**Background**

Hospital staff spend hours walking medicine and samples between pharmacy, laboratory and wards. The hospital group wants a self-driving indoor delivery robot that carries these goods in a locked compartment and talks to staff through a touch screen. It needs 200 a year.

**Goals**

- Carry 10 kg on each of two levels. Each level takes a box 180 wide, 250 deep and 190 mm high.
- Keep the goods locked in transit, and never drive with the compartment open.
- Reach 1.2 m/s, and brake from it within 0.5 m on a dry, level floor, fully loaded.
- Climb 1:12 ramps fully loaded, and stand on them without power.
- Run ten hours on a charge at a mean draw of 69 W.
- Stop when its base touches anything while it creeps close to people or into its dock.
- Stay upright under a level push of 100 N at 1.05 m, from any side, empty or loaded.
- Let one person wheel a dead robot away without tools.
- Let the battery be changed without taking off the body.

**Constraints**

- At most 650 wide, 670 deep and 1,250 mm high; at most 75 kg empty. It must turn round in corridors and lifts.
- Surfaces are wiped with disinfectant. A spill in the compartment must not reach the electrics.
- Some routes pass open stairwells.
- The display is given: 21.5 inch, upright, glass 270 x 478, body 300 x 508 x 35 mm, 4 kg, VESA 100 mount.
- The charging dock is given: 29.4 V and 7 A for a 25.6 V supply on board. Its two sprung contacts stand on its centre line, 85 and 104 mm above the floor, and press with at most 12 N together. The robot may park 50 mm off to either side.

The designer's answer:

## What the brief asks of the wheels

The working figure for the empty robot is 60 kg. The sum of its pieces points nearer 65 kg, so I size for 85 kg loaded, or 834 N.

- **Ramp:** 834 x 0.083 = 69 N. With 17 N of rolling drag (2 %) and 0.5 m/s² (43 N), that is 129 N.
- **Stop:** I choose 1.6 m/s², so 1.2²/(2 x 1.6) = 0.45 m and 136 N.
- **Abuse:** the whole robot tipped onto one tyre, 834 N.

## Decisions

1. **The drive axle sits in the middle.** In a 650 x 670 footprint, a corner then sweeps at most 467 mm from the turning centre. An axle 100 mm from the back would sweep 656 mm, a circle 1.3 m across where lifts are tight.

2. **Three casters carry the frame and the drive axle is sprung.** Three points settle on an uneven floor better than four. The casters roll 180 mm ahead of the axle and 230 behind it. At the foot of a 1:12 ramp, rigid drive wheels would hang 180/12 x 230/410 = 8.4 mm in the air. The axle therefore moves 11 mm each way. A fourth caster would widen the rear, but one of four would lift on a twisted floor. I accepted weaker rear corners, but the push target forbids them.

3. **One beam ties both drive wheels together.** Wheels sprung singly would leave the tower to soft springs and to the caster triangle, which is only 108 x 230/410 = 61 mm half-wide at the axle. The tied axle can't roll against the frame, so the tower leans on the full 424 mm track.

4. **The axle rides on ball bushings.** Two milled 6061 carriers slide on four hardened 12 mm rods. One tyre's load acts 212 mm off the middle, while the bushings on each rod are 48 mm apart. Plain bushes with friction 0.15 would resist with 2 x 0.15 x 212/48 = 1.3 times that load, and stick.

5. **Springs set the grip.** Four springs of 3.4 N/mm, pressed 20 mm, give 272 N. With the axle's own weight the tyres carry about 370 N. The stop needs friction of 136/370 = 0.37. At the ramp's foot 256 N remain, and climbing at steady speed asks 86/256 = 0.34.

6. **Hub motors drive the wheels directly.** With geared motors, whoever wheels a dead robot away would have to turn the gears too, and the motors at many times the wheel's speed; a direct drive turns easily once its brakes are open.
   - Motor: 129 N x 0.0825 m/2 = 5.3 N m a wheel, against 5.5 rated and 13 peak. On the 165 mm tyre, 139 rpm gives 1.2 m/s.
   - Brake: standing on the ramp takes 69 x 0.0825/2 = 2.8 N m; each spring-applied brake holds 6.
   - Axle: 42CrMo4, 14 mm across its flats with a 9 mm bore. 834 N x 67 mm on about 370 mm³ is 151 N/mm². Even doubled by the notch where the flats end, that stays well under the 750 at which this steel yields when quenched and tempered, as it must be ordered.
   - A locking pull at the rear opens both brakes by cable.

7. **A metal frame takes the loads and the covers carry only their own fittings.** A 4 mm steel chassis, two 4 mm aluminium decks on hexagon posts and a tower of 20 x 20 profile take the loads. A load-bearing moulded body would need large two-sided moulds, a poor match for 200 a year. Vacuum-formed ABS needs one-sided tools: both upper shells come off one, both skirt halves off another. Cover holes of 7 mm round M4 screws take up 1.5 mm of forming error each way.

8. **The compartment is a welded stainless box between the uprights.** Screwed sheets would leak at their joints. The floor's sill reaches out through the shell, so a spill runs outside. A drip rail on the rear skirt then leads it past the fan's slots, and a rubber frame seals the latch's opening. With the door at its 110 degree stop, the way in is 207 mm wide at the latch bolt, 220 high and 292 deep.

9. **A slam latch locks the door.** Its coil pulls 8 N against the bolt's 4 N spring. Door switch and bolt contact lie in series, and both must close before the robot leaves. A lip on the door laps the opening's edge by 7 mm, so no card reaches the bolt directly.

10. **The charging block is part of the bumper.** A fixed block would leave a hard gap in the touch guard. This one slides 12 mm on two pins. Its springs and switch hold it with 2 x 6 + 3 = 15 N or a little more, so the dock's 12 N doesn't move it. A pressure-sensitive edge guards the rest of the outline. Strips 147 mm long cover the parking error.

11. **Sensors are bought.** A laser scanner looks through a slot at 215 mm, a depth camera looks down at the path, and four drop sensors watch for stairs. Sonars and side sensors watch close by.

12. **Power and cables.** The battery is lithium iron phosphate, 25.6 V and 27 Ah. Motor cables leave through the hollow axles and rise in loops that follow the suspension. Others pass the decks in grommets and climb beside the uprights. Stop button, edge, block switch and brake release share one safety chain.

## Making

- **Chassis, decks, brackets, bay, door:** laser cut, most of them bent; threads tapped in jigs.
- **Shells, skirts, tray, cap:** vacuum formed with draft, then routed.
- **Hub drums and covers:** turned, with running seats cut in one chucking.
- **Axles:** turned and milled, seats ground in one holding.
- **Carriers and clamps:** milled. **Beam, uprights, rails:** sawn and drilled.
- **Posts, guide rods:** sawn, ends turned and tapped. **Springs:** coiled.
- **Charging block, screen surround:** routed from plate. **Windows, service panels:** cut from sheet; the panels are also bent. **Light lenses:** resin printed.
- **Pods and camera hood:** sintered PA12, painted; small shaped pieces that need no tool.
- **Power, control, Hall and light boards:** made to our own layout.
- **Bought:** motors, brakes, bearings, casters, computers, servo driver, sensors, latch, hinges.

## Assembly and service

1. Fit casters, tray, bumper and charging block to the chassis.
2. Build each wheel drive on the bench, lower it over its rods and add beam and springs.
3. Fit battery tray, scanner and posts, then the drive deck with its electronics. Tighten the rods last, running the axle up and down.
4. Weld the bay, nut the side frames to it, add the cargo deck and set this tower on the posts.
5. Fit screen, latch and its seal, top plate and cap, then battery, covers and door.

To change the battery, undo two screws of the rear panel, unplug the leads, undo two battery screws and pull it out by its handle.

## Check against the brief

| Target | Verdict |
|---|---|
| 2 x 10 kg, box size | Box met: 207 x 292 x 220 clear for 180 x 250 x 190. Load to be tested |
| Locked, no driving when open | Met by the series contacts, provided the control board's program heeds them |
| 1.2 m/s | Not shown: 139 rpm gives just 1.2 m/s on an unloaded tyre, without margin for its flattening. The motor's data must show a higher speed, even with the battery low |
| Braking within 0.5 m | To be tested: 0.45 m by calculation, if friction reaches 0.37; the 0.05 m left is only 0.04 s of delay at full speed. If the delay is longer, the robot must brake harder: 1.8 m/s² takes 0.40 m and asks 153/370 = 0.41 |
| 1:12 ramp | Met by calculation when entered square, if friction reaches 0.34: 3.5 of 5.5 N m at steady speed, and 5.3 while speeding up, where the peak of 13 serves; brakes 6 against 2.8. Entering askew is to be tested; with 50 N on one tyre, its half of the pull asks 43/50 = 0.86, so the routes in the robot's map meet ramps square |
| Ten hours at 69 W | Missed once the battery ages: new and run flat it lasts 25.6 x 27/69 = 10.0 h, without reserve, and at 80 % of its capacity only 8.0 h. To last ten hours even then it must start with 27/0.8 = 34 Ah, which costs weight and room; where the larger case fits has to be worked out with the longer base |
| Stop on touch | Missed below and above the edge, to be tested on it; made for 0.12 m/s only, with an estimated 9 mm stop. The edge spans only 91 to 117 mm above the floor, so a foot below it meets the tray unfelt, and a low bar above it the skirt: the guard must be made taller, both ways |
| 100 N push | Missed: when empty, about 93 N forward and 90 N toward a rear corner; after backing, when the casters have swung round, about 71 N empty and 87 N loaded (estimates). A fourth caster must go in at the rear, where posts and fuse must make room, and both pairs must stand further from the axle in a longer base; how far has to be worked out with the casters swung both ways. It costs some grip at the ramp's foot |
| Wheeling away | To be tested: the brake levers need 21.3 mm. A pull with a 22 mm stroke would leave 0.7 mm for stretch in the cable, so this one has 30 mm and leaves 8.7 |
| Battery change | Met: its ears, 242 mm wide, pass between the rear posts, 254 apart, and it clears the tray's rim by 4 mm |
| Size | Met: 584 x 604 x 1,122 of 650 x 670 x 1,250; the longer base has 670 - 604 = 66 mm to grow. Turning round takes a circle of at most 2 x 467 = 934 mm; the hospital group must still name its tightest lift and corridor |
| 75 kg | Met on estimate, 60 to 65 kg, and about 3 more with the larger battery, fourth caster and longer base, to which the taller touch guard adds; to be weighed, since 88 kg loaded would take 5.3 x 88/85 = 5.5 N m while speeding up on the ramp, all that the motors give without drawing on their peak |
| Wiping, spills | To be tested: the bay's seams are welded, but its right wall has openings for latch and door switch. A rubber frame closes the 0.5 mm gap round the latch, and silicone the switch's hole; a little may still creep in past the bolt. What runs off the sill would pass the fan's slots, so the drip rail leads it out to 155 mm from the middle, where the last slot ends at 123. Below the rail's ends it still crosses the 1 mm joint round the rear panel, which has no ledge behind it at the upper corners; if water gets in there, the joint needs a seal too. The ABS must prove itself against the disinfectants, and so must the acrylic windows, which alcohol can craze |
| Stairwells | To be tested, also with edges met at a slant: the drop sensors look down 72 mm ahead of the front casters, too late for a 450 mm stop, and only 72 - 2 x 25 = 22 mm while the casters' 25 mm trail still points forward after backing. The robot's map marks the stairs, and near them it keeps to 0.3 m/s, which takes 0.3²/(2 x 1.6) = 28 mm plus delay, and to 0.12 m/s, with its 9 mm stop, until the casters have swung round; the sensors must move out with the casters |
| Display, dock | Met: VESA 100; strips at 85 and 104 mm, reaching 73 mm each side where parking asks 50 |

A further weak spot is the tied axle: on a twisted floor one front caster goes light. Where a ramp is entered askew, the lighter tyre may keep only about 50 N. A fourth caster can take still more off one tyre on uneven floors, so grip there must be tested with all four.

The model that follows doesn't yet have the fourth caster, the longer base, the drop sensors further out, the larger battery or the taller touch guard. All five hold up its release, even the battery, because tray and straps fit the present one with 1 mm to spare.

design.py (build123d, millimetres) builds the pieces and their assembly, and ends with product, the parts list, where each made piece names the folder of its shop programs. Its other words: bodies: what moves as one, the first standing still; joins: how the copies of a body hold; joints: a tree, each at 0 in the pose drawn; stops: copies that meet at the end of a range; couples: gears, screws, belts and cables; followers: pushed along until they touch; rolls: how it runs on the floor; springs: their two ends; cables: drawn only; order: each copy with the way it comes from, and how far; show: about six seconds of the product at work; along: threaded on before the wire is fixed; carries: the load of its use; yearly: how many are made in a year; spec: the ratings, loads, sizes and flows of such a product; drives: what moves each axis; tools: tool points with their payload. Part 1 of 4:

FILE: design.py
"""Hospital delivery robot: two braked hub drives on a sprung axle, three casters, a touch screen in front and a locked bay behind."""

import functools
import math

from build123d import *


# The origin lies on the floor under the middle of the drive axle. The robot faces -y, so its left is +x.
# ---- Skin. Knots are (height, size).
WALL = 3  # formed ABS
PRINT_WALL, HOOD_TAPER = 2.5, 1.5
SIDE_DRAFT = 3  # the flanks draw in from the side seam
GAP = 0.5  # each cover stops so far short of its seam
FACET = 50  # the corner facets, from the front
SKIRT_Z, FOOT_Z, SEAM_Z, SHELL_Z, CAP_Z, TOP_Z = 122, 140, 466, 467, 1101, 1122
BODY_HALF = [(SHELL_Z, 249), (753, 196), (817, 196), (CAP_Z, 220)]
BODY_DEPTH = [(SHELL_Z, 233), (753, 201), (CAP_Z, 201)]
BODY_RIDGE = [(SHELL_Z, 196), (753, 172), (CAP_Z, 172)]
FACE_Y = 200  # floor of the channel that takes screen and door
BODY_CHANNEL = [(SHELL_Z, 232), (527, FACE_Y), (CAP_Z, FACE_Y)]
RIDGE_RADIUS = [(SHELL_Z, 58), (527, 14), (753, 10), (CAP_Z, 10)]
FLANK_RADIUS = [(SHELL_Z, 74), (753, 14), (CAP_Z, 14)]
CHANNEL_HALF, CHANNEL_RADIUS, WAIST_BLEND, COVE_BLEND = 164, 6, 15, 26
SKIRT_ROWS = [(SKIRT_Z, 267, 66), (FOOT_Z, 270, 67), (406, 257, 79), (420, 250, 79), (452, 250, 82), (460, 253, 84), (SEAM_Z, 253, 84)]  # height, half width, corner
SKIRT_HALF = [row[:2] for row in SKIRT_ROWS]
SKIRT_DEPTH, SKIRT_SLOPE = 277, 1 / 8  # where the sloping face would reach the lower edge
SEAM_STRIP, WAIST_SEAL, SEAL_SQUEEZE = (20, 1.5), (5, 6), 1.5
WAIST_SEAL_Z = SHELL_Z + SEAL_SQUEEZE - WAIST_SEAL[1]
WASHER, COVER_PLAY = (12, 1), 1.5  # captive on each cover screw; a formed cover may lie so far off the frame's threads
COVER_HOLE = 4 + 2 * COVER_PLAY
CAP_RIM, CAP_FLAT = 7, (128, 110, 104)  # half width, half depth and half front of the flat top
CAP_BOSSES = [(x, y) for x in (-90, 90) for y in (-70, 70)] + [(0, 0)]
CAP_BOSS_D = 16
TRAY_Z, TRAY_TOP, TRAY_HALF, TRAY_DEPTH, TRAY_CORNER, TRAY_EDGE, TRAY_DRAFT = 60, 120, 269, 276, 67, 7, 3
SEAM_RADIUS = 300  # rounds the base's outline at the side seam
TRAY_FLANGE = 36
TRAY_SCREWS = [(a * x, b * y) for x, y in ((54, 252), (234, 165)) for a in (-1, 1) for b in (-1, 1)]

# ---- Front fittings
SCREEN_Z, SCREEN_W, SCREEN_H = 823, 270, 478
MONITOR = (300, 508, 35)
MONITOR_Y, GLASS_T = -195, 10
VESA = 100  # VESA MIS-D, four M4
BEZEL_W, BEZEL_Z, BEZEL_T, BEZEL_CORNER, BEZEL_EDGE, BEZEL_BEVEL = 322, 557, 8, 24, 3, 1.5
BEZEL_SCREWS = [(x, z) for x in (-125, 0, 125) for z in (564, 1085)]
WINDOW_MARGIN, WINDOW_CORNER = 4, 4
POD_OUT, POD_Z, POD_SHOULDER, POD_NECK, POD_TOP = 259, 917, 1034, (226, 1056), 1078
POD_Y, POD_LONG, POD_ROOT = -50, 84, 190
POD_SLOT_X, POD_SLOT_W, POD_SLOT_Z, POD_SLOT_TOP = 237.5, 25, 921, 992
POD_SENSOR, POD_SENSOR_OUT = (68, 60, 30), 46
POD_SCREWS = [(-29, 1006), (29, 1006), (0, 1046)]
POD_CABLE_Z, POD_SENSOR_PITCH = 962, 32
LIGHT_Z, LIGHT_H, LIGHT_T, LIGHT_START, LIGHT_END = 785, 31, 2, 165, -85
LIGHT_Y, LIGHT_PEGS, LED_PITCH, PEG_D, PEG_L = -133, 60, 16, 7, 6
LIGHT_BOARD, LIGHT_PLUG_X = (70, 22), 22
HOOD_Z, HOOD_TOP, HOOD_TAB_TOP, HOOD_HALVES, HOOD_TAB, HOOD_CORNER = 419, 538, 547, (60, 31), 16, 14  # half widths at foot and top
HOOD_Y, HOOD_TILT, HOOD_SCREW_X, HOOD_SCREW_Z = -252, 10, 28, 479
CAMERA_Z, CAMERA, CAMERA_EARS, CAMERA_DEPTH, CAMERA_PITCH, CAMERA_CABLE_Z = 516, (44, 18, 12), 54, 18.5, 20, 520  # it looks down at the path
OVAL_Z, OVAL = 391, (56, 24)
MICROPHONE, MICROPHONE_PORT_D, MICROPHONE_DISH = (62, 447), 4, 8
PANEL_TOP, PANEL_HALVES, PANEL_CORNER, PANEL_GAP, PANEL_BEND = 375, (181, 160), 42, 1, 25
PANEL_SCREW = (165, 134)
SLOT_Z, SLOT, BUTTON_Z, BUTTON_DISH, SONAR_X = 215, (292, 33), 153, (30, 1), 104
LEDGE_T, LEDGE_LAP, LEDGE_SPAN, TONGUE_X, TONGUE_LAP = 6, 8, (22, 205), 85, 8
CHARGE_W, CHARGE_T, CHARGE_EDGE, CHARGE_BEVEL, CHARGE_Z, CONTACT, CONTACT_Z = 276, 16, 3, 8, (68, 118), (147, 9, 2), (85, 104)
STUD_X, CONTACT_BED = 58, (CONTACT[0] + 0.8, CONTACT[1] + 0.8, 2)
STUD_L, CONTACT_NUT_H, LUG_T, LUG_L, LUG_BARREL, LUG_OFFSET = 30, 3.2, 0.8, 13, 5.5, 8
FLOAT, GUIDE_X, GUIDE_Z = 12, 27, sum(CONTACT_Z) / 2  # the charge block is the bumper's middle, and gives way so far
GUIDE_PIN, GUIDE_THREAD, GUIDE_INSERT_L = (8, 80), (6, 11), 10  # ISO 7379 shoulder screw
GUIDE_BEARING, GUIDE_FLANGE, GUIDE_PITCH = (15, 45), (32, 21, 5), 24  # LMH8LUU
GUIDE_BRACKET, GUIDE_FEET = (80, 48, 116, -218), [(x, -232) for x in (-13, 13)]  # widths of plate and foot, its top and its tail
BLOCK_SPRING, BLOCK_SPRING_FREE = (1, 12.5, 12), 44  # wire, outside, coils: each presses with 6 N
STOP_SLEEVE = (10, 8.4)  # on each guide pin, inside its spring
PLUNGER_D, PLUNGER_IN, PLUNGER_BARREL, PLUNGER_CASE = 6, 8, (12, 10), (16, 36)
DROP_SENSOR, DROP_LEAD_D, CHAIN = (165, 252), 7, (130, -76)

# ---- Rear fittings, all
DOOR_HALF, DOOR_Z, DOOR_TOP, DOOR_DEPTH, DOOR_T, DOOR_GAP, DOOR_SWING = 122, 579, 1031, 26, 2.5, 3, 110
DOOR_MID = (DOOR_Z + DOOR_TOP) / 2
HINGE_X, HINGE_Y, HINGE_Z, HINGE_PITCH, HINGE_REACH = 123.5, 205, (650, 960), 30, 12
HINGE_L, HINGE_LEAF_T, HINGE_STUD_L, HINGE_PIN, HINGE_NOTCH = 48, 4, 12, (4, 40), (41, 52)
HANDLE_X, HANDLE_Z, HANDLE_PITCH = -45, 840, 96
LIP_W, LIP_LAP, LIP_STUD_X, LIP_STUD_PITCH, LIP_STUD_L = 32, 7, 109, 102, 12  # the door's lip covers the gap at the latch
LOCK_X, LOCK_Y, LOCK, LOCK_PITCH, LOCK_EAR_T, LOCK_STROKE = -125, 166, (47, 27, 30), 48, 4, 10  # in the right jamb, level with the handle
BOLT, BOLT_OUT, BOLT_IN, KEY_X, KEY_BARREL_D = 12, 13, 20, -159, 14
STRIKER_X, STRIKER_T, STRIKER_BAR, STRIKER_PLAY, STRIKER_SPAN = -118, 3, 6.5, 1, (820, 896)
DOOR_SWITCH, DOOR_SWITCH_L, CATCH = (168, 884), 26, (-88, 801)  # y and height; x and height
STOP_Z, STOP_TAB, STOP_SCREW_X = 1060, (90, 22, 35), 32  # the tab's width, its reach below the button, its hole
RELEASE_X, RELEASE_TAB, RELEASE_BARREL, RELEASE_KNOB_D, RELEASE_ROD_D, BOWDEN_D = 90, 36, (16, 45), 22, 8, 5  # the pull that frees the brakes, beside the stop button
MAIN_SWITCH, FAN_Z, FAN_PITCH = (0, 175), 318, 71.5  # 22.3 panel hole; 80 mm fan
VENTS = [(a * (70 + 10 * k), FAN_Z) for a in (-1, 1) for k in range(6)]
DRIP_Z, DRIP_RAIL = 430, (155, 20, 5, 8)  # height of its ridge; half length, fall to each end, width and reach
LOCK_SEAL = (5, 3)  # width and thickness
SPEAKER, SPEAKER_Z = (195, -55), 490

# ---- Frame, all
PLATE, PLATE_BEND = 4, 5
CHASSIS_Z = TRAY_Z + WALL
CHASSIS_TOP = CHASSIS_Z + PLATE
POST_L, POST_AF = 195, 14
DECK_Z = CHASSIS_TOP + POST_L
DECK_TOP = DECK_Z + PLATE
CARGO_Z = DECK_TOP + POST_L
CARGO_TOP = CARGO_Z + PLATE
PROFILE, UPRIGHT_L, UPRIGHT_X, UPRIGHT_Y = 20, 625, 160, 147  # 20 x 20, slot 6
ROOF_Z = CARGO_TOP + UPRIGHT_L
RAIL_L, RAIL_Z, ROOF_SCREW_Y = 2 * UPRIGHT_Y - PROFILE, (545, ROOF_Z - PROFILE / 2), 60
UPRIGHTS = [(a * UPRIGHT_X, b * UPRIGHT_Y) for a in (-1, 1) for b in (-1, 1)]
LOWER_POSTS = [(a * x, y) for x, y in ((178, -108), (205, 122), (135, 222)) for a in (-1, 1)]
UPPER_POSTS = [(a * 200, b * 160) for a in (-1, 1) for b in (-1, 1)]
CHASSIS_INSET, DECK_OUTLINE, CARGO_OUTLINE, ROOF_OUTLINE = 17, (244, 238, 62), (230, 222, 70), (199, 186, 52)  # half width, half depth, corner
TAB_W, TAB_TIP = 30, 10
SKIRT_TABS, SKIRT_TOP_TABS, SHELL_TABS, SHELL_TOP_TABS = (60, 236), (60, 435), (115, 491), (115, 1064)  # y and height of the screws
WHEEL_BAY, BRAKE_BAY, CARRIER_BAY = (166, 88), (143, 53), (86, 32)  # x of the inner edge, half length
GROMMET_D = 28
DECK_GROMMETS = [(side * x, y) for x, y in ((95, 0), (135, -190), (55, 212)) for side in (1, -1)] + [(0, 205), (214, 84)]
CARGO_GROMMETS = [(70, -138), (-70, -138), (0, 90), (184, 84)]
BAY_T, FLOOR_T, BAY_FRONT, JAMB_X, FLOOR_Z, SHELF_Z, BAY_TOP, BAY_LIP = 1, 1.5, -118, 126, 574, 810, 1035, 16
BAY_HALF = UPRIGHT_X - PROFILE / 2
BAY_STUD_PITCH, BAY_STUD_L, JAMB_SCREW_X, JAMB_SCREW_Z, SILL = 60, 35, 141, (598, 770, 1012), (245, 6)
CABLE_CLIPS = [(1, -112), (1, -49), (-1, -112), (-1, -49), (-1, 116)]  # side and y on the lower rails
LOCK_CLIP = (176, 700)  # y and height on the right wall
CRADLE, CRADLE_PITCH = (340, 220, 3), 160
BATTERY, BATTERY_Y, BATTERY_Z = (200, 170, 120), 105, 124  # it slides out over the tray's rim, through the rear panel's opening
BATTERY_BACK = BATTERY_Y + BATTERY[1] / 2
BATTERY_POLES, BATTERY_SOCKET, POLE_L = [(-85, 200), (-60, 200)], (55, 200), 8  # x and height on its back
BATTERY_EAR, EAR_T, BATTERY_HANDLE = (112, 139), 2, (110, 28, 150)  # x and height of a screw; width, reach and height
BATTERY_TRAY_T, BATTERY_TRAY_HALF, BATTERY_TRAY_FRONT, BATTERY_FEET = 2, 125, 66, [(side * 137, y) for side in (-1, 1) for y in (82, 170)]
STRAP_T, STRAP_W, STRAP_Y, STRAP_SCREW_X, STRAP_PLAY = 1.5, 24, (82, 150), 113, 1
STRAP_SCREWS = [(side * STRAP_SCREW_X, y) for side in (-1, 1) for y in STRAP_Y]
SCANNER_Y, SCANNER_Z, SCANNER_PITCH, BRACKET_T, BRACKET_W, BRACKET_WEB, BRACKET_FOOT_Y = -212, 168, 40, 3, 52, -175, -152
SCANNER_FEET = [(x, BRACKET_FOOT_Y) for x in (-18, 18)]

# ---- Running gear
TYRE_D, TYRE_W, WHEEL_X = 165, 36, 212
AXLE_Z = TYRE_D / 2
RIM_D, FLANGE_D, FLANGE_T, ROTOR_D, HUB_ROOM_D, HUB_SCREW_PCD = 132, 140, 4, 116, 108, 124
HUB_CAP_D, HUB_CAP_END = 70, 37
RIM_HALF, HUB_HALF = TYRE_W / 2, 22  # the hub is dished to make room for the motor
BEARING_BORE, BEARING_D, BEARING_W = 17, 35, 10  # 6003-2RS C3
SEAT_PLAY, HUB_PRESS, KEY_PRESS, SEAL_PRESS, END_PLAY = 0.012, 0.015, 0.03, 0.2, 0.2  # g6 on the standing axle, N7 in the turning hub, P9 at the key
SEAL_D, SEAL_W, COVER_BOSS_D, COVER_END, SPIGOT = 30, 5, 50, -39, 3
MAGNET_HALF, STATOR_D, STATOR_SEAT, STATOR_Z, COLLAR_D = 13, 103, 20, -2, 22
AXLE_END, AXLE_BORE, AXLE_BORE_END, AXLE_FLATS = -101, 9, -5, 14
MANDREL_THREAD, HUB_PLUG_D = (6, 10), 18  # a mandrel in the axle's end leads the magnets over the stator, and leaves through the cap
CABLE_SLOT, KEY, KEY_Z, KEY_DEPTH = (16, 8, -12), (14, 6, 6), 8, 3.5  # DIN 6885 key
HALL_Z, HALL_D, HALL_BORE, HALL_PCD, HALL_SENSOR_R, HALL_PLUG_R = -17, 106, 40, 60, 49, 26
ENCODER_R, ENCODER_PITCH, ENCODER_PLUG, ENCODER_RING_W, ENCODER_SEAT = 26, 20, (0, 25), 8, 1
BRAKE_D, BRAKE_PCD, BRAKE_COIL, BRAKE_FACE, BRAKE_DISC, BRAKE_DISC_Z = 84, 72, 15, -42, (64, 4), -48.3
NOSE_D, NOSE_AF, NOSE_END = 36, 28, -50  # the cover's square, in the brake disc
LEVER_Z, LEVER_T, LEVER_L, LEVER_SWING, YOKE, YOKE_PIN = -52, 4, 122, 5, (44, 50), 5  # the brake's hand release; inner and outer radius of its yoke
RELEASE_STROKE = 2 * LEVER_L * math.radians(LEVER_SWING)
CARRIER_X, CARRIER_W, CARRIER_L, CARRIER_H, CARRIER_Z = 130, 30, 124, 78, 83
CARRIER_TOP = CARRIER_Z + CARRIER_H
BEAM, BEAM_SCREWS = 30, (16, 16)  # square bar
TRAVEL = 11  # of the axle, up and down
ROD_Y, ROD_D, ROD_PLAY, ROD_GRIP_HOLE = 46, 12, 0.01, (3.5, 23)  # hardened shaft, g6; a tommy bar holds the rod by this hole, so far under its top
BUSH_D, BUSH_L, BUSH_PLAY = 21, 30, 0.02  # LM12UU ball bushing, set in its bore with retaining compound
SPRING, SPRING_FREE, SPRING_L = (2.8, 27, 13), 85, 65  # wire, outside, coils: 3.4 N/mm, so each presses with 68 N and the tyres carry 370 N
SPRING_SEAT, BUMP_STOP, DROOP_STOP = (37, 13, 3), (19, 11.6), (24, 12.5)  # ISO 7093 washer; polyurethane tube, which grips the rod, and ring
SPRING_Z = CARRIER_TOP + SPRING_SEAT[2]
CIRCLIP, CIRCLIP_Z = (10, 20, 1.2), SPRING_Z + SPRING_L + SPRING_SEAT[2]  # DIN 6799 10
CLAMP, CLAMP_SCREWS, CLAMP_GAP = (CARRIER_W, 56, 22), [(x, y) for x in (-8, 8) for y in (-18, 18)], 0.5
CASTER_X, CASTER_D, CASTER_W = 108, 75, 28
CASTER_Y, CASTER_H, TRAIL, CASTER_HOLES, CASTER_RIM = (-205, 205), 100, 25, (68, 44), 8
CASTERS = [(CASTER_X, CASTER_Y[0]), (-CASTER_X, CASTER_Y[0]), (0, CASTER_Y[1])]
CASTER_BAY_R, CASTER_BAY_MOUTH = 56, 64  # the bays break through the chassis's edge
BRIDGE_W, BRIDGE_LEG, BRIDGE_END, BRIDGE_HOLES = 64, 54, 81, (144, 40)
BUMPER_Z, BUMPER_H, BUMPER_T, BUMPER_END = 104, 26, 16, 143
HOOP, HOOP_HALF, HOOP_DEPTH, HOOP_CORNER = (4, 20), 272, 279, 70
HOOP_SCREW_X, HOOP_SCREW_Y, SPACER, EDGE_CABLE_X = 172, 115, (10, 10), -151

# ---- Electrics: centre, then body size
COMPUTER, DRIVER = ((0, -165), (150, 100, 48)), ((0, -25), (130, 97, 32))
RELAY, FUSE = ((-195, 0), (56, 100, 60)), ((-172, 170), (26, 70, 24))
SCREEN_COMPUTER = ((0, -30), (130, 90, 28))
UNIT_FOOT, UNIT_EAR = 2, 7
BOARD_T, STANDOFF = 1.6, 12
BOARD_Z = DECK_Z + STANDOFF
POWER_BOARD, CONTROL_BOARD, BOARD_MARGIN = ((-92, 128), (140, 100)), ((82, 128), (130, 100)), 5
POWER_PLUGS = dict(battery=(-57, 24), drive=(-57, -26), charge=(-12, 40), computer=(0, -40), screen=(52, -40), control=(60, 30))
CONTROL_PLUGS = dict(supply=(-56, 26), computer=(-46, -41), driver=(-27, -41), relay=(-10, -41), drop=(11, -41), sonar=(30, -41), button=(47, -41), dock=(56, -18),
                     rear_dock=(56, 0), rear_sonar=(56, 16), rear_drop=(56, 32), battery=(-56, -20), fan=(-34, 41), lock=(-12, 41), left_light=(10, 41), right_light=(32, 41))


# ---------------------------------------------------------------- Sketches and frames
def sin(degrees):
    return math.sin(math.radians(degrees))


def cos(degrees):
    return math.cos(math.radians(degrees))


def tan(degrees):
    return math.tan(math.radians(degrees))


ON_FLOOR = (Align.CENTER, Align.CENTER, Align.MIN)
HANGING = (Align.CENTER, Align.CENTER, Align.MAX)
PITCH = {3: 0.5, 4: 0.7, 5: 0.8, 6: 1}


def facing(origin, way, across=None):
    """A frame whose z points along way."""
    return Plane(origin=origin, z_dir=way, x_dir=across).location


def grid(x, y, centre=(0, 0)):
    return [(centre[0] + a * x / 2, centre[1] + b * y / 2) for a in (-1, 1) for b in (-1, 1)]


def up(points, z):
    return [Pos(x, y, z) for x, y in points]


def down(points, z):
    return [Pos(x, y, z) * Rot(180, 0, 0) for x, y in points]


def ring(diameter, count, start=0):
    return [(diameter / 2 * cos(start + 360 * k / count), diameter / 2 * sin(start + 360 * k / count)) for k in range(count)]


def outline(corners):
    """A face through corners (x, y) or (x, y, radius)."""
    points, ends, edges = [Vector(*c[:2]) for c in corners], [], []
    for k, (b, corner) in enumerate(zip(points, corners)):
        u, v = (points[k - 1] - b).normalized(), (points[(k + 1) % len(points)] - b).normalized()
        back = corner[2] / tan(u.get_angle(v) / 2) if len(corner) > 2 else 0
        ends.append((b + u * back, b + v * back, -u))
    for (start, end, way), following in zip(ends, ends[1:] + ends[:1]):
        edges += [Edge.make_tangent_arc(start, way, end)] if start != end else []
        edges += [Edge.make_line(end, following[0])] if end != following[0] else []
    face = Face(Wire(edges))
    return face if face.normal_at().Z > 0 else -face


def mirrored(half):
    """Corners on +x, then their images on -x."""
    return [*half, *((-c[0], *c[1:]) for c in half[::-1])]


def beside(points, steps):
    """The open line through points, each run moved to its left by its step."""
    points = [Vector(*tuple(p)[:2]) for p in points]
    ways = [(b - a).normalized() for a, b in zip(points, points[1:])]
    runs = [(p + Vector(-d.Y, d.X) * step, d) for p, d, step in zip(points, ways, steps)]
    inner = [p + d * ((q - p).cross(e).Z / d.cross(e).Z) for (p, d), (q, e) in zip(runs, runs[1:])]
    return [(p.X, p.Y) for p in (runs[0][0], *inner, points[-1] + runs[-1][0] - points[-2])]


def strip(points, thickness, radius):
    """Section of a bent strip round its centre line; radius is inside the bends, unless a point gives its own."""
    left, right = (beside(points, [side * thickness / 2] * len(points)) for side in (1, -1))
    for k, (a, b, c) in enumerate(zip(points, points[1:], points[2:]), 1):
        to_left = (b[0] - a[0]) * (c[1] - b[1]) > (b[1] - a[1]) * (c[0] - b[0])
        inside = b[2] if len(b) > 2 else radius
        left[k], right[k] = (*left[k], inside + thickness * (not to_left)), (*right[k], inside + thickness * to_left)
    return outline(left + right[::-1])


def turned(points):
    """Half section (radius, z) of a round piece."""
    return Plane.XZ * outline(points)


def drill(places, diameter, depth):
    with Locations(*places):
        Hole(diameter / 2, depth)


def tap(places, diameter, depth):
    """Blind threads, drilled three pitches deeper."""
    drill(places, diameter, depth)
    drill(places, diameter - PITCH[diameter], depth + 3 * PITCH[diameter])


def along(knots, z, blend=WAIST_BLEND):
    """The size at height z, on straight runs between knots that blend into each other."""
    rates = [(b[1] - a[1]) / (b[0] - a[0]) for a, b in zip(knots, knots[1:])]
    size = knots[0][1] + rates[0] * (z - knots[0][0])
    for (knot, _), before, after in zip(knots[1:], rates, rates[1:]):
        past, t = z - knot, (z - knot) / (blend or 1)
        size += (after - before) * (0 if past <= -blend else past if past >= blend else blend * (3 + 8 * t + 6 * t**2 - t**4) / 16)
    return size


def flank_x(half, y):
    return half - tan(SIDE_DRAFT) * abs(y)


def facet_corners(half, depth, ridge):
    """Ridge, flank corner and side seam of the body's front left quarter."""
    x = (half - tan(SIDE_DRAFT) * (depth + ridge * tan(FACET))) / (1 - tan(SIDE_DRAFT) * tan(FACET))
    return [(ridge, -depth), (x, (x - ridge) * tan(FACET) - depth), (half, 0)]


def body_corners(z):
    floor = -along(BODY_CHANNEL, z, COVE_BLEND)
    return [(0, floor), (CHANNEL_HALF, floor), *facet_corners(along(BODY_HALF, z), along(BODY_DEPTH, z), along(BODY_RIDGE, z))]


def body_line(z, wall=0):
    """Corners of the upper body's section at z, wall deep under the skin, from the channel to the side seam."""
    here, above = ([Vector(p) for p in body_corners(height)] for height in (z, z + 1))
    leans = [((c + d - a - b) / 2).cross((b - a).normalized()).Z for a, b, c, d in zip(here, here[1:], above, above[1:])]
    _, channel, ridge, flank, seam = beside(here, [wall * math.hypot(1, lean) for lean in leans])
    return [(*channel, CHANNEL_RADIUS + wall), (*ridge, along(RIDGE_RADIUS, z, COVE_BLEND) - wall), (*flank, along(FLANK_RADIUS, z) - wall), (seam[0] - tan(SIDE_DRAFT) * (seam[1] + GAP), -GAP)]


def wall_section(outer, inner):
    return outline(mirrored(outer[::-1]) + mirrored(inner[::-1])[::-1])


def skirt_depth(z):
    """The face slopes above an upright foot band."""
    return SKIRT_DEPTH - SKIRT_SLOPE * (max(z, FOOT_Z) - SKIRT_Z)


def base_plan(half, depth, corner, inset=0):
    """Outline of tray, chassis and decks."""
    half, depth = half - inset / cos(SIDE_DRAFT), depth - inset
    return outline(mirrored([(flank_x(half, depth), -depth, corner - inset), (half, 0, SEAM_RADIUS - inset), (flank_x(half, depth), depth, corner - inset)]))


def cap_plan(half, depth, ridge, inset=0):
    _, ridge, flank, seam = beside([(0, -depth), *facet_corners(half, depth, ridge)], [inset] * 3)
    quarter = [(*ridge, RIDGE_RADIUS[-1][1] - inset), (*flank, FLANK_RADIUS[-1][1] - inset)]
    return outline(mirrored([*quarter, (seam[0] - tan(SIDE_DRAFT) * seam[1], 0, SEAM_RADIUS - inset), *((x, -y, r) for x, y, r in quarter[::-1])]))


def on_flank(knots, y, z, side=1):
    """A frame on the skin's flank: z points out, x lies level."""
    lean = (along(knots, z + 1, 0) - along(knots, z, 0)) * cos(SIDE_DRAFT)
    out = Vector(side * cos(SIDE_DRAFT), math.copysign(sin(SIDE_DRAFT), y), -lean)
    return facing((side * flank_x(along(knots, z, 0), y), y, z), out, Vector(0, 0, 1).cross(out))


def flank_places(knots, y, z, ends=(-1, 1)):
    return [on_flank(knots, end * y, z, side) for end in ends for side in (1, -1)]


SKIRT_FRONT = Plane(origin=(0, -SKIRT_DEPTH, SKIRT_Z), x_dir=(1, 0, 0), z_dir=(0, -1, SKIRT_SLOPE))
FOOT_FRONT = Plane.XZ.offset(skirt_depth(FOOT_Z))
PANEL_AT = SKIRT_FRONT.location * Pos(0, 0, -WALL)
HOOD_FRONT = Plane(origin=(0, HOOD_Y, HOOD_Z), x_dir=(1, 0, 0), z_dir=(0, -cos(HOOD_TILT), sin(HOOD_TILT)))
TRAY_FRONT = Plane(origin=(0, -TRAY_DEPTH, TRAY_TOP), x_dir=(1, 0, 0), z_dir=(0, -cos(TRAY_DRAFT), -sin(TRAY_DRAFT)))
CHARGE_BACK = Plane.XZ.offset(TRAY_DEPTH - (TRAY_TOP - CHARGE_Z[1]) * tan(TRAY_DRAFT) + FLOAT)
HOOD_PULL = Vector(0, -1, (BODY_CHANNEL[0][1] - FACE_Y) / (BODY_CHANNEL[1][0] - SHELL_Z)).normalized()  # square to the cove
SHELL_FRONT = Plane.XZ.offset(FACE_Y)
HALF_TURN = Rot(0, 0, 180)
BOTH = [Location(), HALF_TURN]
FLIP = Rot(180, 0, 0)


def rise(plane, z):
    """How far up that sloping face the height z lies."""
    return (z - plane.origin.Z) / plane.y_dir.Z


def on(plane, x, z, out=0):
    return plane.location * Pos(x, rise(plane, z), out)


def rear(x, z, out=0):
    return HALF_TURN * on(SHELL_FRONT, -x, z, out)


def on_cove(x, z):
    slope = along(BODY_CHANNEL, z + 1, COVE_BLEND) - along(BODY_CHANNEL, z, COVE_BLEND)
    return facing((x, -along(BODY_CHANNEL, z, COVE_BLEND), z), (0, -1, -slope), (1, 0, 0))


def inside(place, depth=WALL):
    """The same spot on the wall's other face."""
    return place * Pos(0, 0, -depth) * FLIP


def tab_section(place, level, tip):
    """Section of the tab that is bent from a deck at that level; place lies on its outer face."""
    face = Plane(place)
    out = Vector(face.z_dir.X, face.z_dir.Y, 0).normalized()
    plane = Plane(origin=face.origin - face.z_dir * PLATE / 2, x_dir=out, z_dir=out.cross(Vector(0, 0, 1)))
    lean, height = face.y_dir.dot(out) / face.y_dir.Z, level + PLATE / 2 - plane.origin.Z
    return plane * strip([(lean * height - 30, height), (lean * height, height), (lean * tip, tip)], PLATE, PLATE_BEND)


def behind(places, depth=WALL):
    return [place * Pos(0, 0, -depth) for place in places]


def panel_edge(y):
    """Half the panel's width, so far up the sloping face."""
    return along([(LEDGE_SPAN[0], PANEL_HALVES[0]), (rise(SKIRT_FRONT, PANEL_TOP), PANEL_HALVES[1])], y)


def panel_outline(grow=0, foot=5):
    top = rise(SKIRT_FRONT, PANEL_TOP)
    *side, corner, _ = beside([(PANEL_HALVES[0], -foot), (PANEL_HALVES[0], LEDGE_SPAN[0]), (PANEL_HALVES[1], top), (0, top)], [-grow] * 3)
    return outline(mirrored([*side, (*corner, PANEL_CORNER + grow)]))


def hood_outline(foot, inset=0):
    """The bell shape of hood and red window, from the height foot up."""
    low, top, tab = (rise(HOOD_FRONT, z) for z in (foot, HOOD_TOP, HOOD_TAB_TOP))
    half = HOOD_HALVES[0] + (HOOD_HALVES[1] - HOOD_HALVES[0]) * low / rise(HOOD_FRONT, HOOD_TOP)
    line = beside([(0, low), (half, low), (HOOD_HALVES[1], top), (HOOD_TAB / 2, top), (HOOD_TAB / 2, tab), (0, tab)], [inset] * 5)[1:-1]
    radii = (2 - inset if foot < SEAM_Z else 0, HOOD_CORNER - inset, 1.5 + inset, 2 - inset)
    return outline(mirrored([(*corner, radius) if radius > 0 else corner for corner, radius in zip(line, radii)]))


def hoop_line(out):
    """The bumper's run, so far outside the hoop's inner face, from one front end round the rear to the other."""
    half, depth = HOOP_HALF + out / cos(SIDE_DRAFT), HOOP_DEPTH + out
    return mirrored([(BUMPER_END, -depth), (flank_x(half, depth), -depth, HOOP_CORNER), (half, 0, SEAM_RADIUS), (flank_x(half, depth), depth, HOOP_CORNER)])


def unit_holes(unit):
    centre, (length, width, _) = unit
    return grid(length + 2 * UNIT_EAR, width - 20, centre) if length > width else [(centre[0], centre[1] + end * (width / 2 + UNIT_EAR)) for end in (-1, 1)]


def board_holes(board):
    return grid(board[1][0] - 2 * BOARD_MARGIN, board[1][1] - 2 * BOARD_MARGIN, board[0])


# ---------------------------------------------------------------- Places that several pieces share
SKIRT_SCREWS = lambda end: flank_places(SKIRT_HALF, *SKIRT_TABS, [end]) + flank_places(SKIRT_HALF, *SKIRT_TOP_TABS, [end])
SHELL_SCREWS = lambda end: flank_places(BODY_HALF, *SHELL_TABS, [end]) + flank_places(BODY_HALF, *SHELL_TOP_TABS, [end])
POD_FIXINGS = lambda side: [on_flank(BODY_HALF, POD_Y + y, z, side) for y, z in POD_SCREWS]
POD_PORT = lambda side: on_flank(BODY_HALF, POD_Y, POD_CABLE_Z, side)
POD_SENSOR_AT = lambda side: POD_PORT(side) * Pos(0, 3, POD_SENSOR_OUT)
LIGHT = lambda side: on_flank(BODY_HALF, LIGHT_Y, LIGHT_Z, side)
LIGHT_FIXINGS = lambda side: [LIGHT(side) * Pos(end * LIGHT_PEGS / 2, 0) for end in (-1, 1)]
HOOD_FIXINGS = [on_cove(side * HOOD_SCREW_X, HOOD_SCREW_Z) for side in (-1, 1)]
CAMERA_SEAT = facing(on(HOOD_FRONT, 0, CAMERA_Z).position + Vector(0, CAMERA_DEPTH, 0), (0, -cos(CAMERA_PITCH), -sin(CAMERA_PITCH)), (1, 0, 0))
CAMERA_FIXINGS = [CAMERA_SEAT * Pos(side * CAMERA_EARS / 2, 0, 2) for side in (-1, 1)]
PANEL_FIXINGS = [on(FOOT_FRONT, side * PANEL_SCREW[0], PANEL_SCREW[1]) for side in (1, -1)]
MICROPHONE_PORT = on(SKIRT_FRONT, *MICROPHONE)
HINGE_STUD_Z = [z + end * HINGE_PITCH / 2 for z in HINGE_Z for end in (-1, 1)]
BAY_STUD_Z = [z + end * BAY_STUD_PITCH / 2 for z in HINGE_Z for end in (-1, 1)]
LOCK_SCREW_Z = [HANDLE_Z + end * LOCK_PITCH / 2 for end in (-1, 1)]
HINGE_STUD_X = HINGE_X + HINGE_REACH
JAMB_SCREWS = [rear(side * JAMB_SCREW_X, z) for side in (-1, 1) for z in JAMB_SCREW_Z]
STOP_SCREWS = [rear(side * STOP_SCREW_X, STOP_Z) for side in (-1, 1)]
RELEASE_AT = rear(RELEASE_X, STOP_Z, -WALL)
LIP_STUDS = [(LIP_STUD_X, k * LIP_STUD_PITCH) for k in range(-2, 3)]
ROOF_SCREWS = grid(2 * UPRIGHT_X, 2 * ROOF_SCREW_Y)
UPRIGHT_HOLES = [facing((0, PROFILE / 2, z - CARGO_TOP), (0, 1, 0)) for z in (*RAIL_Z, *LOCK_SCREW_Z, SCREEN_Z - CRADLE_PITCH / 2, SCREEN_Z + CRADLE_PITCH / 2)]
UPRIGHT_HOLES += [facing((PROFILE / 2, 0, z - CARGO_TOP), (1, 0, 0)) for z in BAY_STUD_Z]  # all four uprights are drilled alike
RAIL_HOLES = [facing((0, PROFILE / 2, RAIL_L / 2 + end * ROOF_SCREW_Y), (0, 1, 0)) for end in (-1, 1)]
EAR_SCREWS = [facing((side * BATTERY_EAR[0], BATTERY_BACK, BATTERY_EAR[1]), (0, 1, 0)) for side in (-1, 1)]
CONTACT_STUDS = [on(CHARGE_BACK, side * STUD_X, z) for z in CONTACT_Z for side in (-1, 1)]
LUG_STUDS = [(-1, CONTACT_Z[1]), (1, CONTACT_Z[0])]  # side and height of plus and minus
GUIDES = [on(CHARGE_BACK, side * GUIDE_X, GUIDE_Z) for side in (-1, 1)]
GUIDE_DEPTH = GUIDE_PIN[1] - GUIDE_BEARING[1]  # from the block's back to the bracket's
BLOCK_SPRING_L = GUIDE_DEPTH - PLATE
STOP_SLEEVE_L = BLOCK_SPRING_L - FLOAT
GUIDE_SEATS = [inside(place, GUIDE_DEPTH) for place in GUIDES]
GUIDE_FIXINGS = [seat * Pos(0, end * GUIDE_PITCH / 2) for seat in GUIDE_SEATS for end in (-1, 1)]
PLUNGER_AT = inside(on(CHARGE_BACK, 0, GUIDE_Z), GUIDE_DEPTH)
HOOP_SEATS = [turn * facing((side * HOOP_SCREW_X, -HOOP_DEPTH, BUMPER_Z), (0, -1, 0), (1, 0, 0)) for turn in BOTH for side in (1, -1)]  # on the hoop's inner face
HOOP_SEATS += flank_places([(0, HOOP_HALF), (TRAY_TOP, HOOP_HALF)], HOOP_SCREW_Y, BUMPER_Z)
EDGE_CABLE = facing((EDGE_CABLE_X, -HOOP_DEPTH, BUMPER_Z), (0, -1, 0))
DROP_SENSORS = [(side * DROP_SENSOR[0], end * DROP_SENSOR[1]) for end in (-1, 1) for side in (1, -1)]
DROP_FIXINGS = [(x + end * 9, y) for x, y in DROP_SENSORS for end in (-1, 1)]
CARRIERS = [(side * CARRIER_X, 0) for side in (1, -1)]
RODS = [(x, end * ROD_Y) for x, _ in CARRIERS for end in (-1, 1)]
BEAM_FIXINGS = [p for centre in CARRIERS for p in grid(*BEAM_SCREWS, centre)]
BRAKE_HOLES = ring(BRAKE_PCD, 6, -60)[:3]  # the upper three, in the hub's frame
BRIDGE_FIXINGS = [p for centre in CASTERS for p in grid(*BRIDGE_HOLES, centre)]
SPEAKERS = [(side * SPEAKER[0], SPEAKER[1]) for side in (1, -1)]
SPEAKER_FIXINGS = [(x, y + end * 36) for x, y in SPEAKERS for end in (-1, 1)]
CAP_BOSS_L = TOP_Z - WALL - ROOF_Z - PLATE


# ---------------------------------------------------------------- Covers
def body_heights(past=0):
    return [SHELL_Z - past + (CAP_Z - GAP - SHELL_Z + 2 * past) * k / 48 for k in range(49)]


@functools.cache
def shell_wall():
    return Solid.make_loft([Pos(0, 0, z) * wall_section(body_line(z), body_line(z, WALL)).outer_wire() for z in body_heights()])


def front_shell_holes():
    """Place and diameter of each drilled hole."""
    holes = [(p, COVER_HOLE) for p in SHELL_SCREWS(-1)] + [(on(SHELL_FRONT, x, z), 3.4) for x, z in BEZEL_SCREWS]
    holes += [(p, 3.4) for p in HOOD_FIXINGS] + [(on_cove(0, CAMERA_CABLE_Z), 12)]
    for side in (1, -1):
        holes += [(p, 4.5) for p in POD_FIXINGS(side)] + [(POD_PORT(side), 12)]
        holes += [(p, PEG_D + 1) for p in LIGHT_FIXINGS(side)] + [(LIGHT(side) * Pos(k * LED_PITCH, 0), 11) for k in (-1, 0, 1)]
        holes += [(on_flank(BODY_HALF, SPEAKER[1], SPEAKER_Z, side) * Pos(x, y), 5) for x, y in [(0, 0), *ring(20, 6)]]
    return holes


def rear_shell_holes():
    holes = [(HALF_TURN * p, COVER_HOLE) for p in SHELL_SCREWS(1) + JAMB_SCREWS + STOP_SCREWS] + [(on(SHELL_FRONT, 0, STOP_Z), 22.3)]
    return holes + [(on(SHELL_FRONT, -x, z), d + 2 * COVER_PLAY) for x, z, d in ((KEY_X, HANDLE_Z, KEY_BARREL_D), (RELEASE_X, STOP_Z, RELEASE_KNOB_D))]


def drills(holes):
    return [place * Solid.make_cylinder(d / 2, 4 * WALL, Plane.XY.offset(-2.5 * WALL)) for place, d in holes]


SCREEN_WINDOW = (SCREEN_W + 2 * WINDOW_MARGIN, SCREEN_H + 2 * WINDOW_MARGIN)


def screen_window():
    return Pos(0, SCREEN_Z) * RectangleRounded(*SCREEN_WINDOW, WINDOW_CORNER, mode=Mode.PRIVATE).face()


def door_window():
    """From under the bay's sill to over the door, with a notch for each hinge."""
    low, high = FLOOR_Z - FLOOR_T - COVER_PLAY, DOOR_TOP + DOOR_GAP
    with BuildSketch() as window:
        with Locations((0, (low + high) / 2)):
            RectangleRounded(2 * (DOOR_HALF + DOOR_GAP), high - low, WINDOW_CORNER)
        with Locations(*((-HINGE_X, z) for z in HINGE_Z)):
            RectangleRounded(*HINGE_NOTCH, WINDOW_CORNER)
    return window.face()


def shell(window, holes):
    with BuildPart() as part:
        add(shell_wall())
        extrude(SHELL_FRONT * window, 2 * WALL, both=True, mode=Mode.SUBTRACT)
        add(drills(holes), mode=Mode.SUBTRACT)
    return part.part


def make_front_shell():
    return shell(screen_window(), front_shell_holes())


def make_rear_shell():  # from the front shell's tool
    return shell(door_window(), rear_shell_holes())


def skirt_flank(wall=0, past=0):
    """Half width and height of each row, wall deep under the skin."""
    heights = [SKIRT_Z - past, *(row[0] for row in SKIRT_ROWS[1:-1]), SEAM_Z + past]
    return beside([(along(SKIRT_HALF, z, 0), z) for z in heights], [wall] * len(heights))


def skirt_line(half, z, corner, wall, past=0):
    """Corner and side seam of the skirt's section."""
    depth = skirt_depth(z) - wall * math.hypot(1, SKIRT_SLOPE * (z > FOOT_Z + 1))
    return [(flank_x(half, depth), -depth, corner - wall), (half + (past - GAP) * tan(SIDE_DRAFT), past - GAP)]


def skirt_skin(wall=0, past=0):
    """The front half of the skirt, or with wall the room in it, which runs on past its edges."""
    rows = zip(skirt_flank(wall, past), SKIRT_ROWS)
    return Solid.make_loft([Pos(0, 0, z) * outline(mirrored(skirt_line(half, z, corner, wall, past))).outer_wire() for (half, z), (_, _, corner) in rows], ruled=True)


def make_skirt():
    with BuildPart() as part:
        add(skirt_skin())
        add(skirt_skin(WALL, 1), mode=Mode.SUBTRACT)
        extrude(SKIRT_FRONT * panel_outline(PANEL_GAP), 2 * WALL, both=True, mode=Mode.SUBTRACT)
        with BuildSketch(Plane(on(SKIRT_FRONT, 0, OVAL_Z))):
            SlotOverall(*OVAL)
        extrude(amount=2 * WALL, both=True, mode=Mode.SUBTRACT)
        drill(SKIRT_SCREWS(-1), COVER_HOLE, 2 * WALL)
        with Locations(MICROPHONE_PORT):
            CounterSinkHole(MICROPHONE_PORT_D / 2, MICROPHONE_DISH / 2, 2 * WALL, 90)
    return part.part


def seam_strip(line, ruled):
    """Lies behind the left side seam, whose inner faces meet along line (x, z). It is stuck to one cover, and the other slides over it."""
    lap, t = SEAM_STRIP[0] / 2, SEAM_STRIP[1]
    face = lambda half: [(flank_x(half, y), y) for y in (-lap, 0, lap)]
    with BuildPart() as part:
        loft([Pos(0, 0, z) * outline(face(half) + face(half - t)[::-1]) for half, z in line], ruled=ruled)
    return part.part


def make_shell_seam():
    return seam_strip([(body_line(z, WALL)[-1][0] + GAP * tan(SIDE_DRAFT), z) for z in body_heights(-SEAL_SQUEEZE)], False)


def make_skirt_seam():
    *line, (half, _) = skirt_flank(WALL)
    return seam_strip([*line, (half, WAIST_SEAL_Z)], True)


def make_waist_seal():
    """Stuck inside the skirt's rim, under the shell's foot, so that what runs down the shell leaves over the skirt."""
    _, half, corner = SKIRT_ROWS[-1]
    line = lambda z, wall: skirt_line(half - wall, z, corner, wall)
    with BuildPart() as part:
        loft([Pos(0, 0, z) * wall_section(line(z, WALL), line(z, WALL + WAIST_SEAL[0])) for z in (WAIST_SEAL_Z, WAIST_SEAL_Z + WAIST_SEAL[1])], ruled=True)
    return part.part


def cap_skin(wall=0, past=0):
    """The hip roof, or with wall the room under it. The sheet rounds the rim's edge by its thickness."""
    rim, edge = (BODY_HALF[-1][1] + 1, BODY_DEPTH[-1][1] + 1, BODY_RIDGE[-1][1]), CAP_Z + CAP_RIM - WALL
    bend = [(edge, rim, WALL + 0.2)] if wall else [(edge + 2.8 * sin(a), rim, WALL + 0.2 - 2.8 * cos(a)) for a in (0, 27, 54, 81)]
    rows = [(CAP_Z - past, rim, wall - 0.05 * past), *bend, (TOP_Z - wall, CAP_FLAT, wall / 10)]
    return Solid.make_loft([Pos(0, 0, z - CAP_Z) * cap_plan(*plan, inset).outer_wire() for z, plan, inset in rows], ruled=True)


def make_cap():
    with BuildPart() as part:
        add(cap_skin())
        add(cap_skin(WALL, 1), mode=Mode.SUBTRACT)
    return part.part


def make_cap_boss():
    with BuildPart() as part:
        Cylinder(CAP_BOSS_D / 2, CAP_BOSS_L, align=ON_FLOOR)
        chamfer(part.edges().filter_by(GeomType.CIRCLE).sort_by(Axis.Z)[0], 0.5)
        Hole(2.5, CAP_BOSS_L)
    return part.part


def tray_skin(wall=0, past=0):
    """The base tray, or with wall the room in it."""
    plans = [Pos(0, 0, z) * base_plan(TRAY_HALF, TRAY_DEPTH, TRAY_CORNER, wall / cos(TRAY_DRAFT) + (TRAY_TOP - z) * tan(TRAY_DRAFT)) for z in (TRAY_Z + wall, TRAY_TOP + past)]
    with BuildPart() as part:
        loft(plans, ruled=True)
        fillet(part.edges().group_by(Axis.Z)[0], TRAY_EDGE - wall)
    return part.part


def tray_opening():
    half, depth, bay = TRAY_HALF - TRAY_FLANGE, TRAY_DEPTH - TRAY_FLANGE, WHEEL_BAY[1] + 4
    quarter = [(flank_x(half, depth), -depth, 40), (flank_x(half, bay), -bay, 8), (WHEEL_X + HUB_CAP_END + 4, -bay, 8)]
    with BuildSketch() as opening:
        add(outline(mirrored([*quarter, *((x, -y, r) for x, y, r in quarter[::-1])])))
        with Locations(*CASTERS):
            Circle(CASTER_BAY_R + 2)
    return opening.face()


def float_holes():
    """Behind the charge block, for its springs, the switch's plunger, the studs' nuts and both lugs."""
    holes = [(side * GUIDE_X, GUIDE_Z, 16) for side in (-1, 1)] + [(0, GUIDE_Z, 10)]
    holes += [hole for side, z in LUG_STUDS for hole in ((side * (STUD_X + 3), z, 18), (-side * STUD_X, z, 12))]
    return [(on(TRAY_FRONT, x, z), d) for x, z, d in holes]


def tray_holes():
    holes = [(p, COVER_HOLE) for p in down(TRAY_SCREWS, TRAY_Z)] + float_holes()
    holes += [(p, 3.4) for p in down(DROP_FIXINGS, TRAY_Z)] + [(p, DROP_LEAD_D) for p in down(DROP_SENSORS, TRAY_Z)]
    gap = HOOP_DEPTH + on(TRAY_FRONT, 0, BUMPER_Z).position.Y
    return holes + [(p, SPACER[0] + 1.5) for p in behind(HOOP_SEATS, gap)] + [(p, 7) for p in behind([EDGE_CABLE], gap)]


def make_tray():
    with BuildPart() as part:
        add(tray_skin())
        add(tray_skin(WALL, 1), mode=Mode.SUBTRACT)
        extrude(Pos(0, 0, TRAY_Z) * tray_opening(), 2 * WALL, both=True, mode=Mode.SUBTRACT)
        add(drills(tray_holes()), mode=Mode.SUBTRACT)
    return part.part


def on_panel(x, z):
    return (x, rise(SKIRT_FRONT, z))


def panel_blank():
    """Its inner face lies at z = 0; its foot is bent in, flush with the skirt's band."""
    skin = [(PANEL_AT.inverse() * Pos(0, -skirt_depth(z), z)).position for z in (SKIRT_Z, FOOT_Z, SEAM_Z)]
    with BuildPart() as blank:
        extrude(Plane.YZ * strip(beside([(p.Y, p.Z) for p in skin], [-WALL / 2] * 2), WALL, PANEL_BEND), PANEL_HALVES[0] + 1, both=True)
        extrude(panel_outline(), 2 * WALL, both=True, mode=Mode.INTERSECT)
        drill([PANEL_AT.inverse() * place for place in PANEL_FIXINGS], 4.5, WALL)
    return blank.part


def front_panel_blank():
    with BuildPart() as part:
        add(panel_blank())
        with BuildSketch(), Locations(on_panel(0, SLOT_Z)):
            RectangleRounded(*SLOT, 3)
        extrude(amount=WALL, mode=Mode.SUBTRACT)
        drill([on_panel(0, BUTTON_Z)], 19.2, WALL)
    return part.part


def make_front_panel():
    with BuildPart() as part:
        add(front_panel_blank())
        drill(up([on_panel(0, BUTTON_Z)], WALL), *BUTTON_DISH)
    return part.part

def make_rear_panel():
    with BuildPart() as part:
        add(panel_blank())
        with BuildSketch():
            with Locations(*(on_panel(x, z) for x, z in VENTS)):
                SlotOverall(64, 5, rotation=90)
            with Locations(*(on_panel(x, FAN_Z) for x in (-27, 27))):
                SlotOverall(48, 5, rotation=90)
            with Locations(*(on_panel(x, FAN_Z) for x in (-18, -9, 0, 9, 18))):
                SlotOverall(64, 5, rotation=90)
        extrude(amount=WALL, mode=Mode.SUBTRACT)
        drill(grid(FAN_PITCH, FAN_PITCH, on_panel(0, FAN_Z)), 4.5, WALL)
        drill([on_panel(*MAIN_SWITCH)], 22.3, WALL)
        drill([on_panel(side * SONAR_X, SLOT_Z) for side in (-1, 1)], 16.3, WALL)
    return part.part


def make_ledge():
    with BuildPart() as part:
        extrude(outline([(panel_edge(y) + side * LEDGE_LAP, y, 2) for side in (1, -1) for y in LEDGE_SPAN[::side]]), LEDGE_T)
    return part.part


def make_panel_lug():
    """Round its screw's axis."""
    far, low, high = PANEL_HALVES[0] + LEDGE_LAP - PANEL_SCREW[0], SKIRT_Z + 1 - PANEL_SCREW[1], FOOT_Z - 1 - PANEL_SCREW[1]
    with BuildPart() as part:
        extrude(outline([(-LEDGE_LAP, low, 2), (far, low, 2), (far, high, 2), (-LEDGE_LAP, high, 2)]), LEDGE_T)
        Hole(2.5, LEDGE_T)
    return part.part


def make_tongue():
    with BuildPart() as part:
        extrude(outline(mirrored([(TONGUE_X + 20, -16, 3), (TONGUE_X + 20, TONGUE_LAP, 5), (TONGUE_X - 20, TONGUE_LAP, 5), (TONGUE_X - 20, -2, 2)])), WALL)
    return part.part


def make_slot_window():
    with BuildPart() as part:
        with BuildSketch():
            RectangleRounded(SLOT[0] + 12, SLOT[1] + 16, 3)
        extrude(amount=WALL)
        drill([(side * SONAR_X, 0) for side in (-1, 1)], 16.3, WALL)
    return part.part


def make_oval_window():
    with BuildPart() as part:
        with BuildSketch():
            SlotOverall(OVAL[0] - 0.6, OVAL[1] - 0.6)
        extrude(amount=WALL)
    return part.part


def make_red_window():
    with BuildPart() as part:
        extrude(hood_outline(SEAM_Z), WALL)
    return part.part


def boss(place, diameter, length):
    """A tapered boss whose end face lies at place and whose root lies along its z."""
    return place * Solid.make_cone(diameter / 2, diameter / 2 + length * tan(0.5), length)


def hood_skin(front=0, inset=0):
    """The hood from so far behind its front, running back square to the cove."""
    return Solid.make_loft([Pos(HOOD_PULL * -depth) * (HOOD_FRONT * hood_outline(HOOD_Z, inset - depth * tan(HOOD_TAPER))).outer_wire() for depth in (front, 48)], ruled=True)


def hood_seat():
    """What the hood lies on: the skirt, and the cove above it, which it touches round its screws."""
    cove = [(-0.2 - along(BODY_CHANNEL, z, COVE_BLEND), z) for z in range(503, 580, 6)]
    with BuildPart() as seat:
        with BuildSketch(Plane.YZ):
            with BuildLine():
                Spline(*cove)
                Polyline(cove[0], *((-along(BODY_CHANNEL, z, COVE_BLEND), z) for z in (500, HOOD_SCREW_Z - 5)), (-BODY_CHANNEL[0][1] - 0.2, SHELL_Z), (-skirt_depth(SEAM_Z) - 0.6, SHELL_Z),
                         (-skirt_depth(350) - 0.6, 350), (-100, 350), (-100, cove[-1][1]), cove[-1])
            make_face()
        extrude(amount=100, both=True)
    return seat.part


def hood_step(depth, drop=0):
    """The room in front of the red window's bed."""
    return HOOD_FRONT * Pos(0, rise(HOOD_FRONT, SEAM_Z) - drop, -depth) * Solid.make_box(140, 100, 20, Plane((-70, 0, 0)))


def make_hood():
    bed = WALL + PRINT_WALL
    with BuildPart() as part:
        add(hood_skin())
        add(hood_step(WALL), mode=Mode.SUBTRACT)
        add(hood_skin(PRINT_WALL, PRINT_WALL) - hood_step(bed, PRINT_WALL), mode=Mode.SUBTRACT)
        bosses = [boss(place, d, 30) for places, d in ((HOOD_FIXINGS, 6), (CAMERA_FIXINGS, 5)) for place in places]
        add([b - hood_step(bed - 1) for b in bosses])
        add(hood_seat(), mode=Mode.SUBTRACT)
        with BuildSketch(Plane(CAMERA_SEAT)):
            RectangleRounded(CAMERA[0] + 2, CAMERA[1] + 4, 1)
        extrude(amount=30, mode=Mode.SUBTRACT)
        drill(CAMERA_FIXINGS, 1.8, 5.4)
        drill(HOOD_FIXINGS, 2.3, 9.5)
    return part.part


def pod_skin(wall=0):
    """The left pod, or with wall the room in it. Its root lies within the shell."""
    line = beside([(POD_ROOT, POD_Z), (POD_OUT, POD_Z), (POD_OUT, POD_SHOULDER), POD_NECK, (POD_ROOT + 18, POD_TOP + 14)], [wall] * 4)
    half, flank = POD_LONG / 2 - wall, POD_PORT(1).position.X
    back = [(x, POD_Y + half - (x - flank) * tan(2 * SIDE_DRAFT)) for x in (300, 0)]
    with BuildPart() as part:
        extrude(Plane.XZ.offset(-POD_Y) * outline([line[0], (*line[1], 6 - wall), (*line[2], 16 - wall), (*line[3], 30 + wall), line[4], (line[0][0], line[4][1])]), POD_LONG, both=True)
        extrude(outline([(0, POD_Y - half), (300, POD_Y - half), *back]), TOP_Z, mode=Mode.INTERSECT)
        fillet([e for e in part.edges() if abs(e.tangent_at(0).Y) < 0.2 and e.center().X > POD_ROOT + 1 and e.center().Z < POD_TOP + 10], 3.5 - wall)
    return part.part


def pod_windows():
    """Front and rear, each running along the flank."""
    way = Plane(POD_PORT(1)).x_dir
    slot = outline(mirrored([(POD_SLOT_W / 2, z, 4) for z in (POD_SLOT_Z, POD_SLOT_TOP)]))
    faces = [Plane.XZ.offset(-POD_Y - end * 25) * Pos(POD_SLOT_X - 0.8 * end, 0) * slot for end in (-1, 1)]
    return [Solid.extrude(face, way * 50 * end) for face, end in zip(faces, (-1, 1))]


def pod(side):
    seats = [POD_SENSOR_AT(1) * Pos(end * POD_SENSOR_PITCH / 2, 0) for end in (-1, 1)]
    skin, wall, room = pod_skin(), pod_skin(PRINT_WALL - 0.5), pod_skin(PRINT_WALL)
    with BuildPart() as part:
        add(skin)
        add(room, mode=Mode.SUBTRACT)
        add(pod_windows(), mode=Mode.SUBTRACT)
        split(bisect_by=Plane(POD_PORT(1)))
        add([boss(place, d, 60) & wall for places, d in ((POD_FIXINGS(1), 9), (seats, 5)) for place in places])  # bosses, cored to the wall
        add([boss(place * Pos(0, 0, 60) * FLIP, 4, 53) & room for place in POD_FIXINGS(1)], mode=Mode.SUBTRACT)
        drill(POD_FIXINGS(1), 5, 7)
        drill(seats, 1.8, 5.4)
        if side < 0:
            mirror(about=Plane.YZ, mode=Mode.REPLACE)
    return part.part


def make_left_pod():
    return pod(1)


def make_right_pod():
    return pod(-1)


def make_lens():
    """Wraps the waist's corner; turned over, it fits the other side."""
    channel, ridge, flank, seam = body_line(LIGHT_Z)
    start = (LIGHT_START, channel[1] + (ridge[1] - channel[1]) * (LIGHT_START - channel[0]) / (ridge[0] - channel[0]))
    line = beside([start, ridge, flank, (flank_x(seam[0], LIGHT_END), LIGHT_END)], [-LIGHT_T / 2] * 3)
    pegs = [Pos(0, 0, -LIGHT_Z) * place for place in LIGHT_FIXINGS(1)]
    with BuildPart() as part:
        extrude(strip([line[0], (*line[1], ridge[2]), (*line[2], flank[2]), line[3]], LIGHT_T, 0), LIGHT_H / 2, both=True)
        with Locations(*pegs):
            Cylinder(PEG_D / 2, PEG_L, align=HANGING)
        drill([inside(peg, PEG_L) for peg in pegs], 1.8, PEG_L)
    return part.part


def bezel_outline():
    return outline(mirrored([(BEZEL_W / 2, BEZEL_Z - SCREEN_Z, BEZEL_CORNER), (BEZEL_W / 2, CAP_Z - GAP - SCREEN_Z, 4)]))


def bezel_window():
    return outline(mirrored([(SCREEN_W / 2 + 1.5, side * (SCREEN_H / 2 + 1.5), 3.5) for side in (-1, 1)]))  # round corners


def make_bezel():
    with BuildPart() as part:
        extrude(bezel_outline(), BEZEL_T)
        fillet(part.edges().group_by(Axis.Z)[-1], BEZEL_EDGE)
        extrude(bezel_window(), BEZEL_T, mode=Mode.SUBTRACT)
        chamfer(part.faces().sort_by(Axis.Z)[-1].inner_wires()[0].edges(), BEZEL_BEVEL)
        drill([(x, z - SCREEN_Z) for x, z in BEZEL_SCREWS], 4, 5.2)  # for inserts
    return part.part


def make_screen_gasket():
    with BuildPart() as part:
        with BuildSketch():
            RectangleRounded(MONITOR[0] - 2, MONITOR[1] - 4, 5)
            RectangleRounded(SCREEN_WINDOW[0] + 2, SCREEN_WINDOW[1] + 2, 3, mode=Mode.SUBTRACT)
        extrude(amount=3)
    return part.part


def on_block(places):
    return [CHARGE_BACK.location.inverse() * place for place in places]
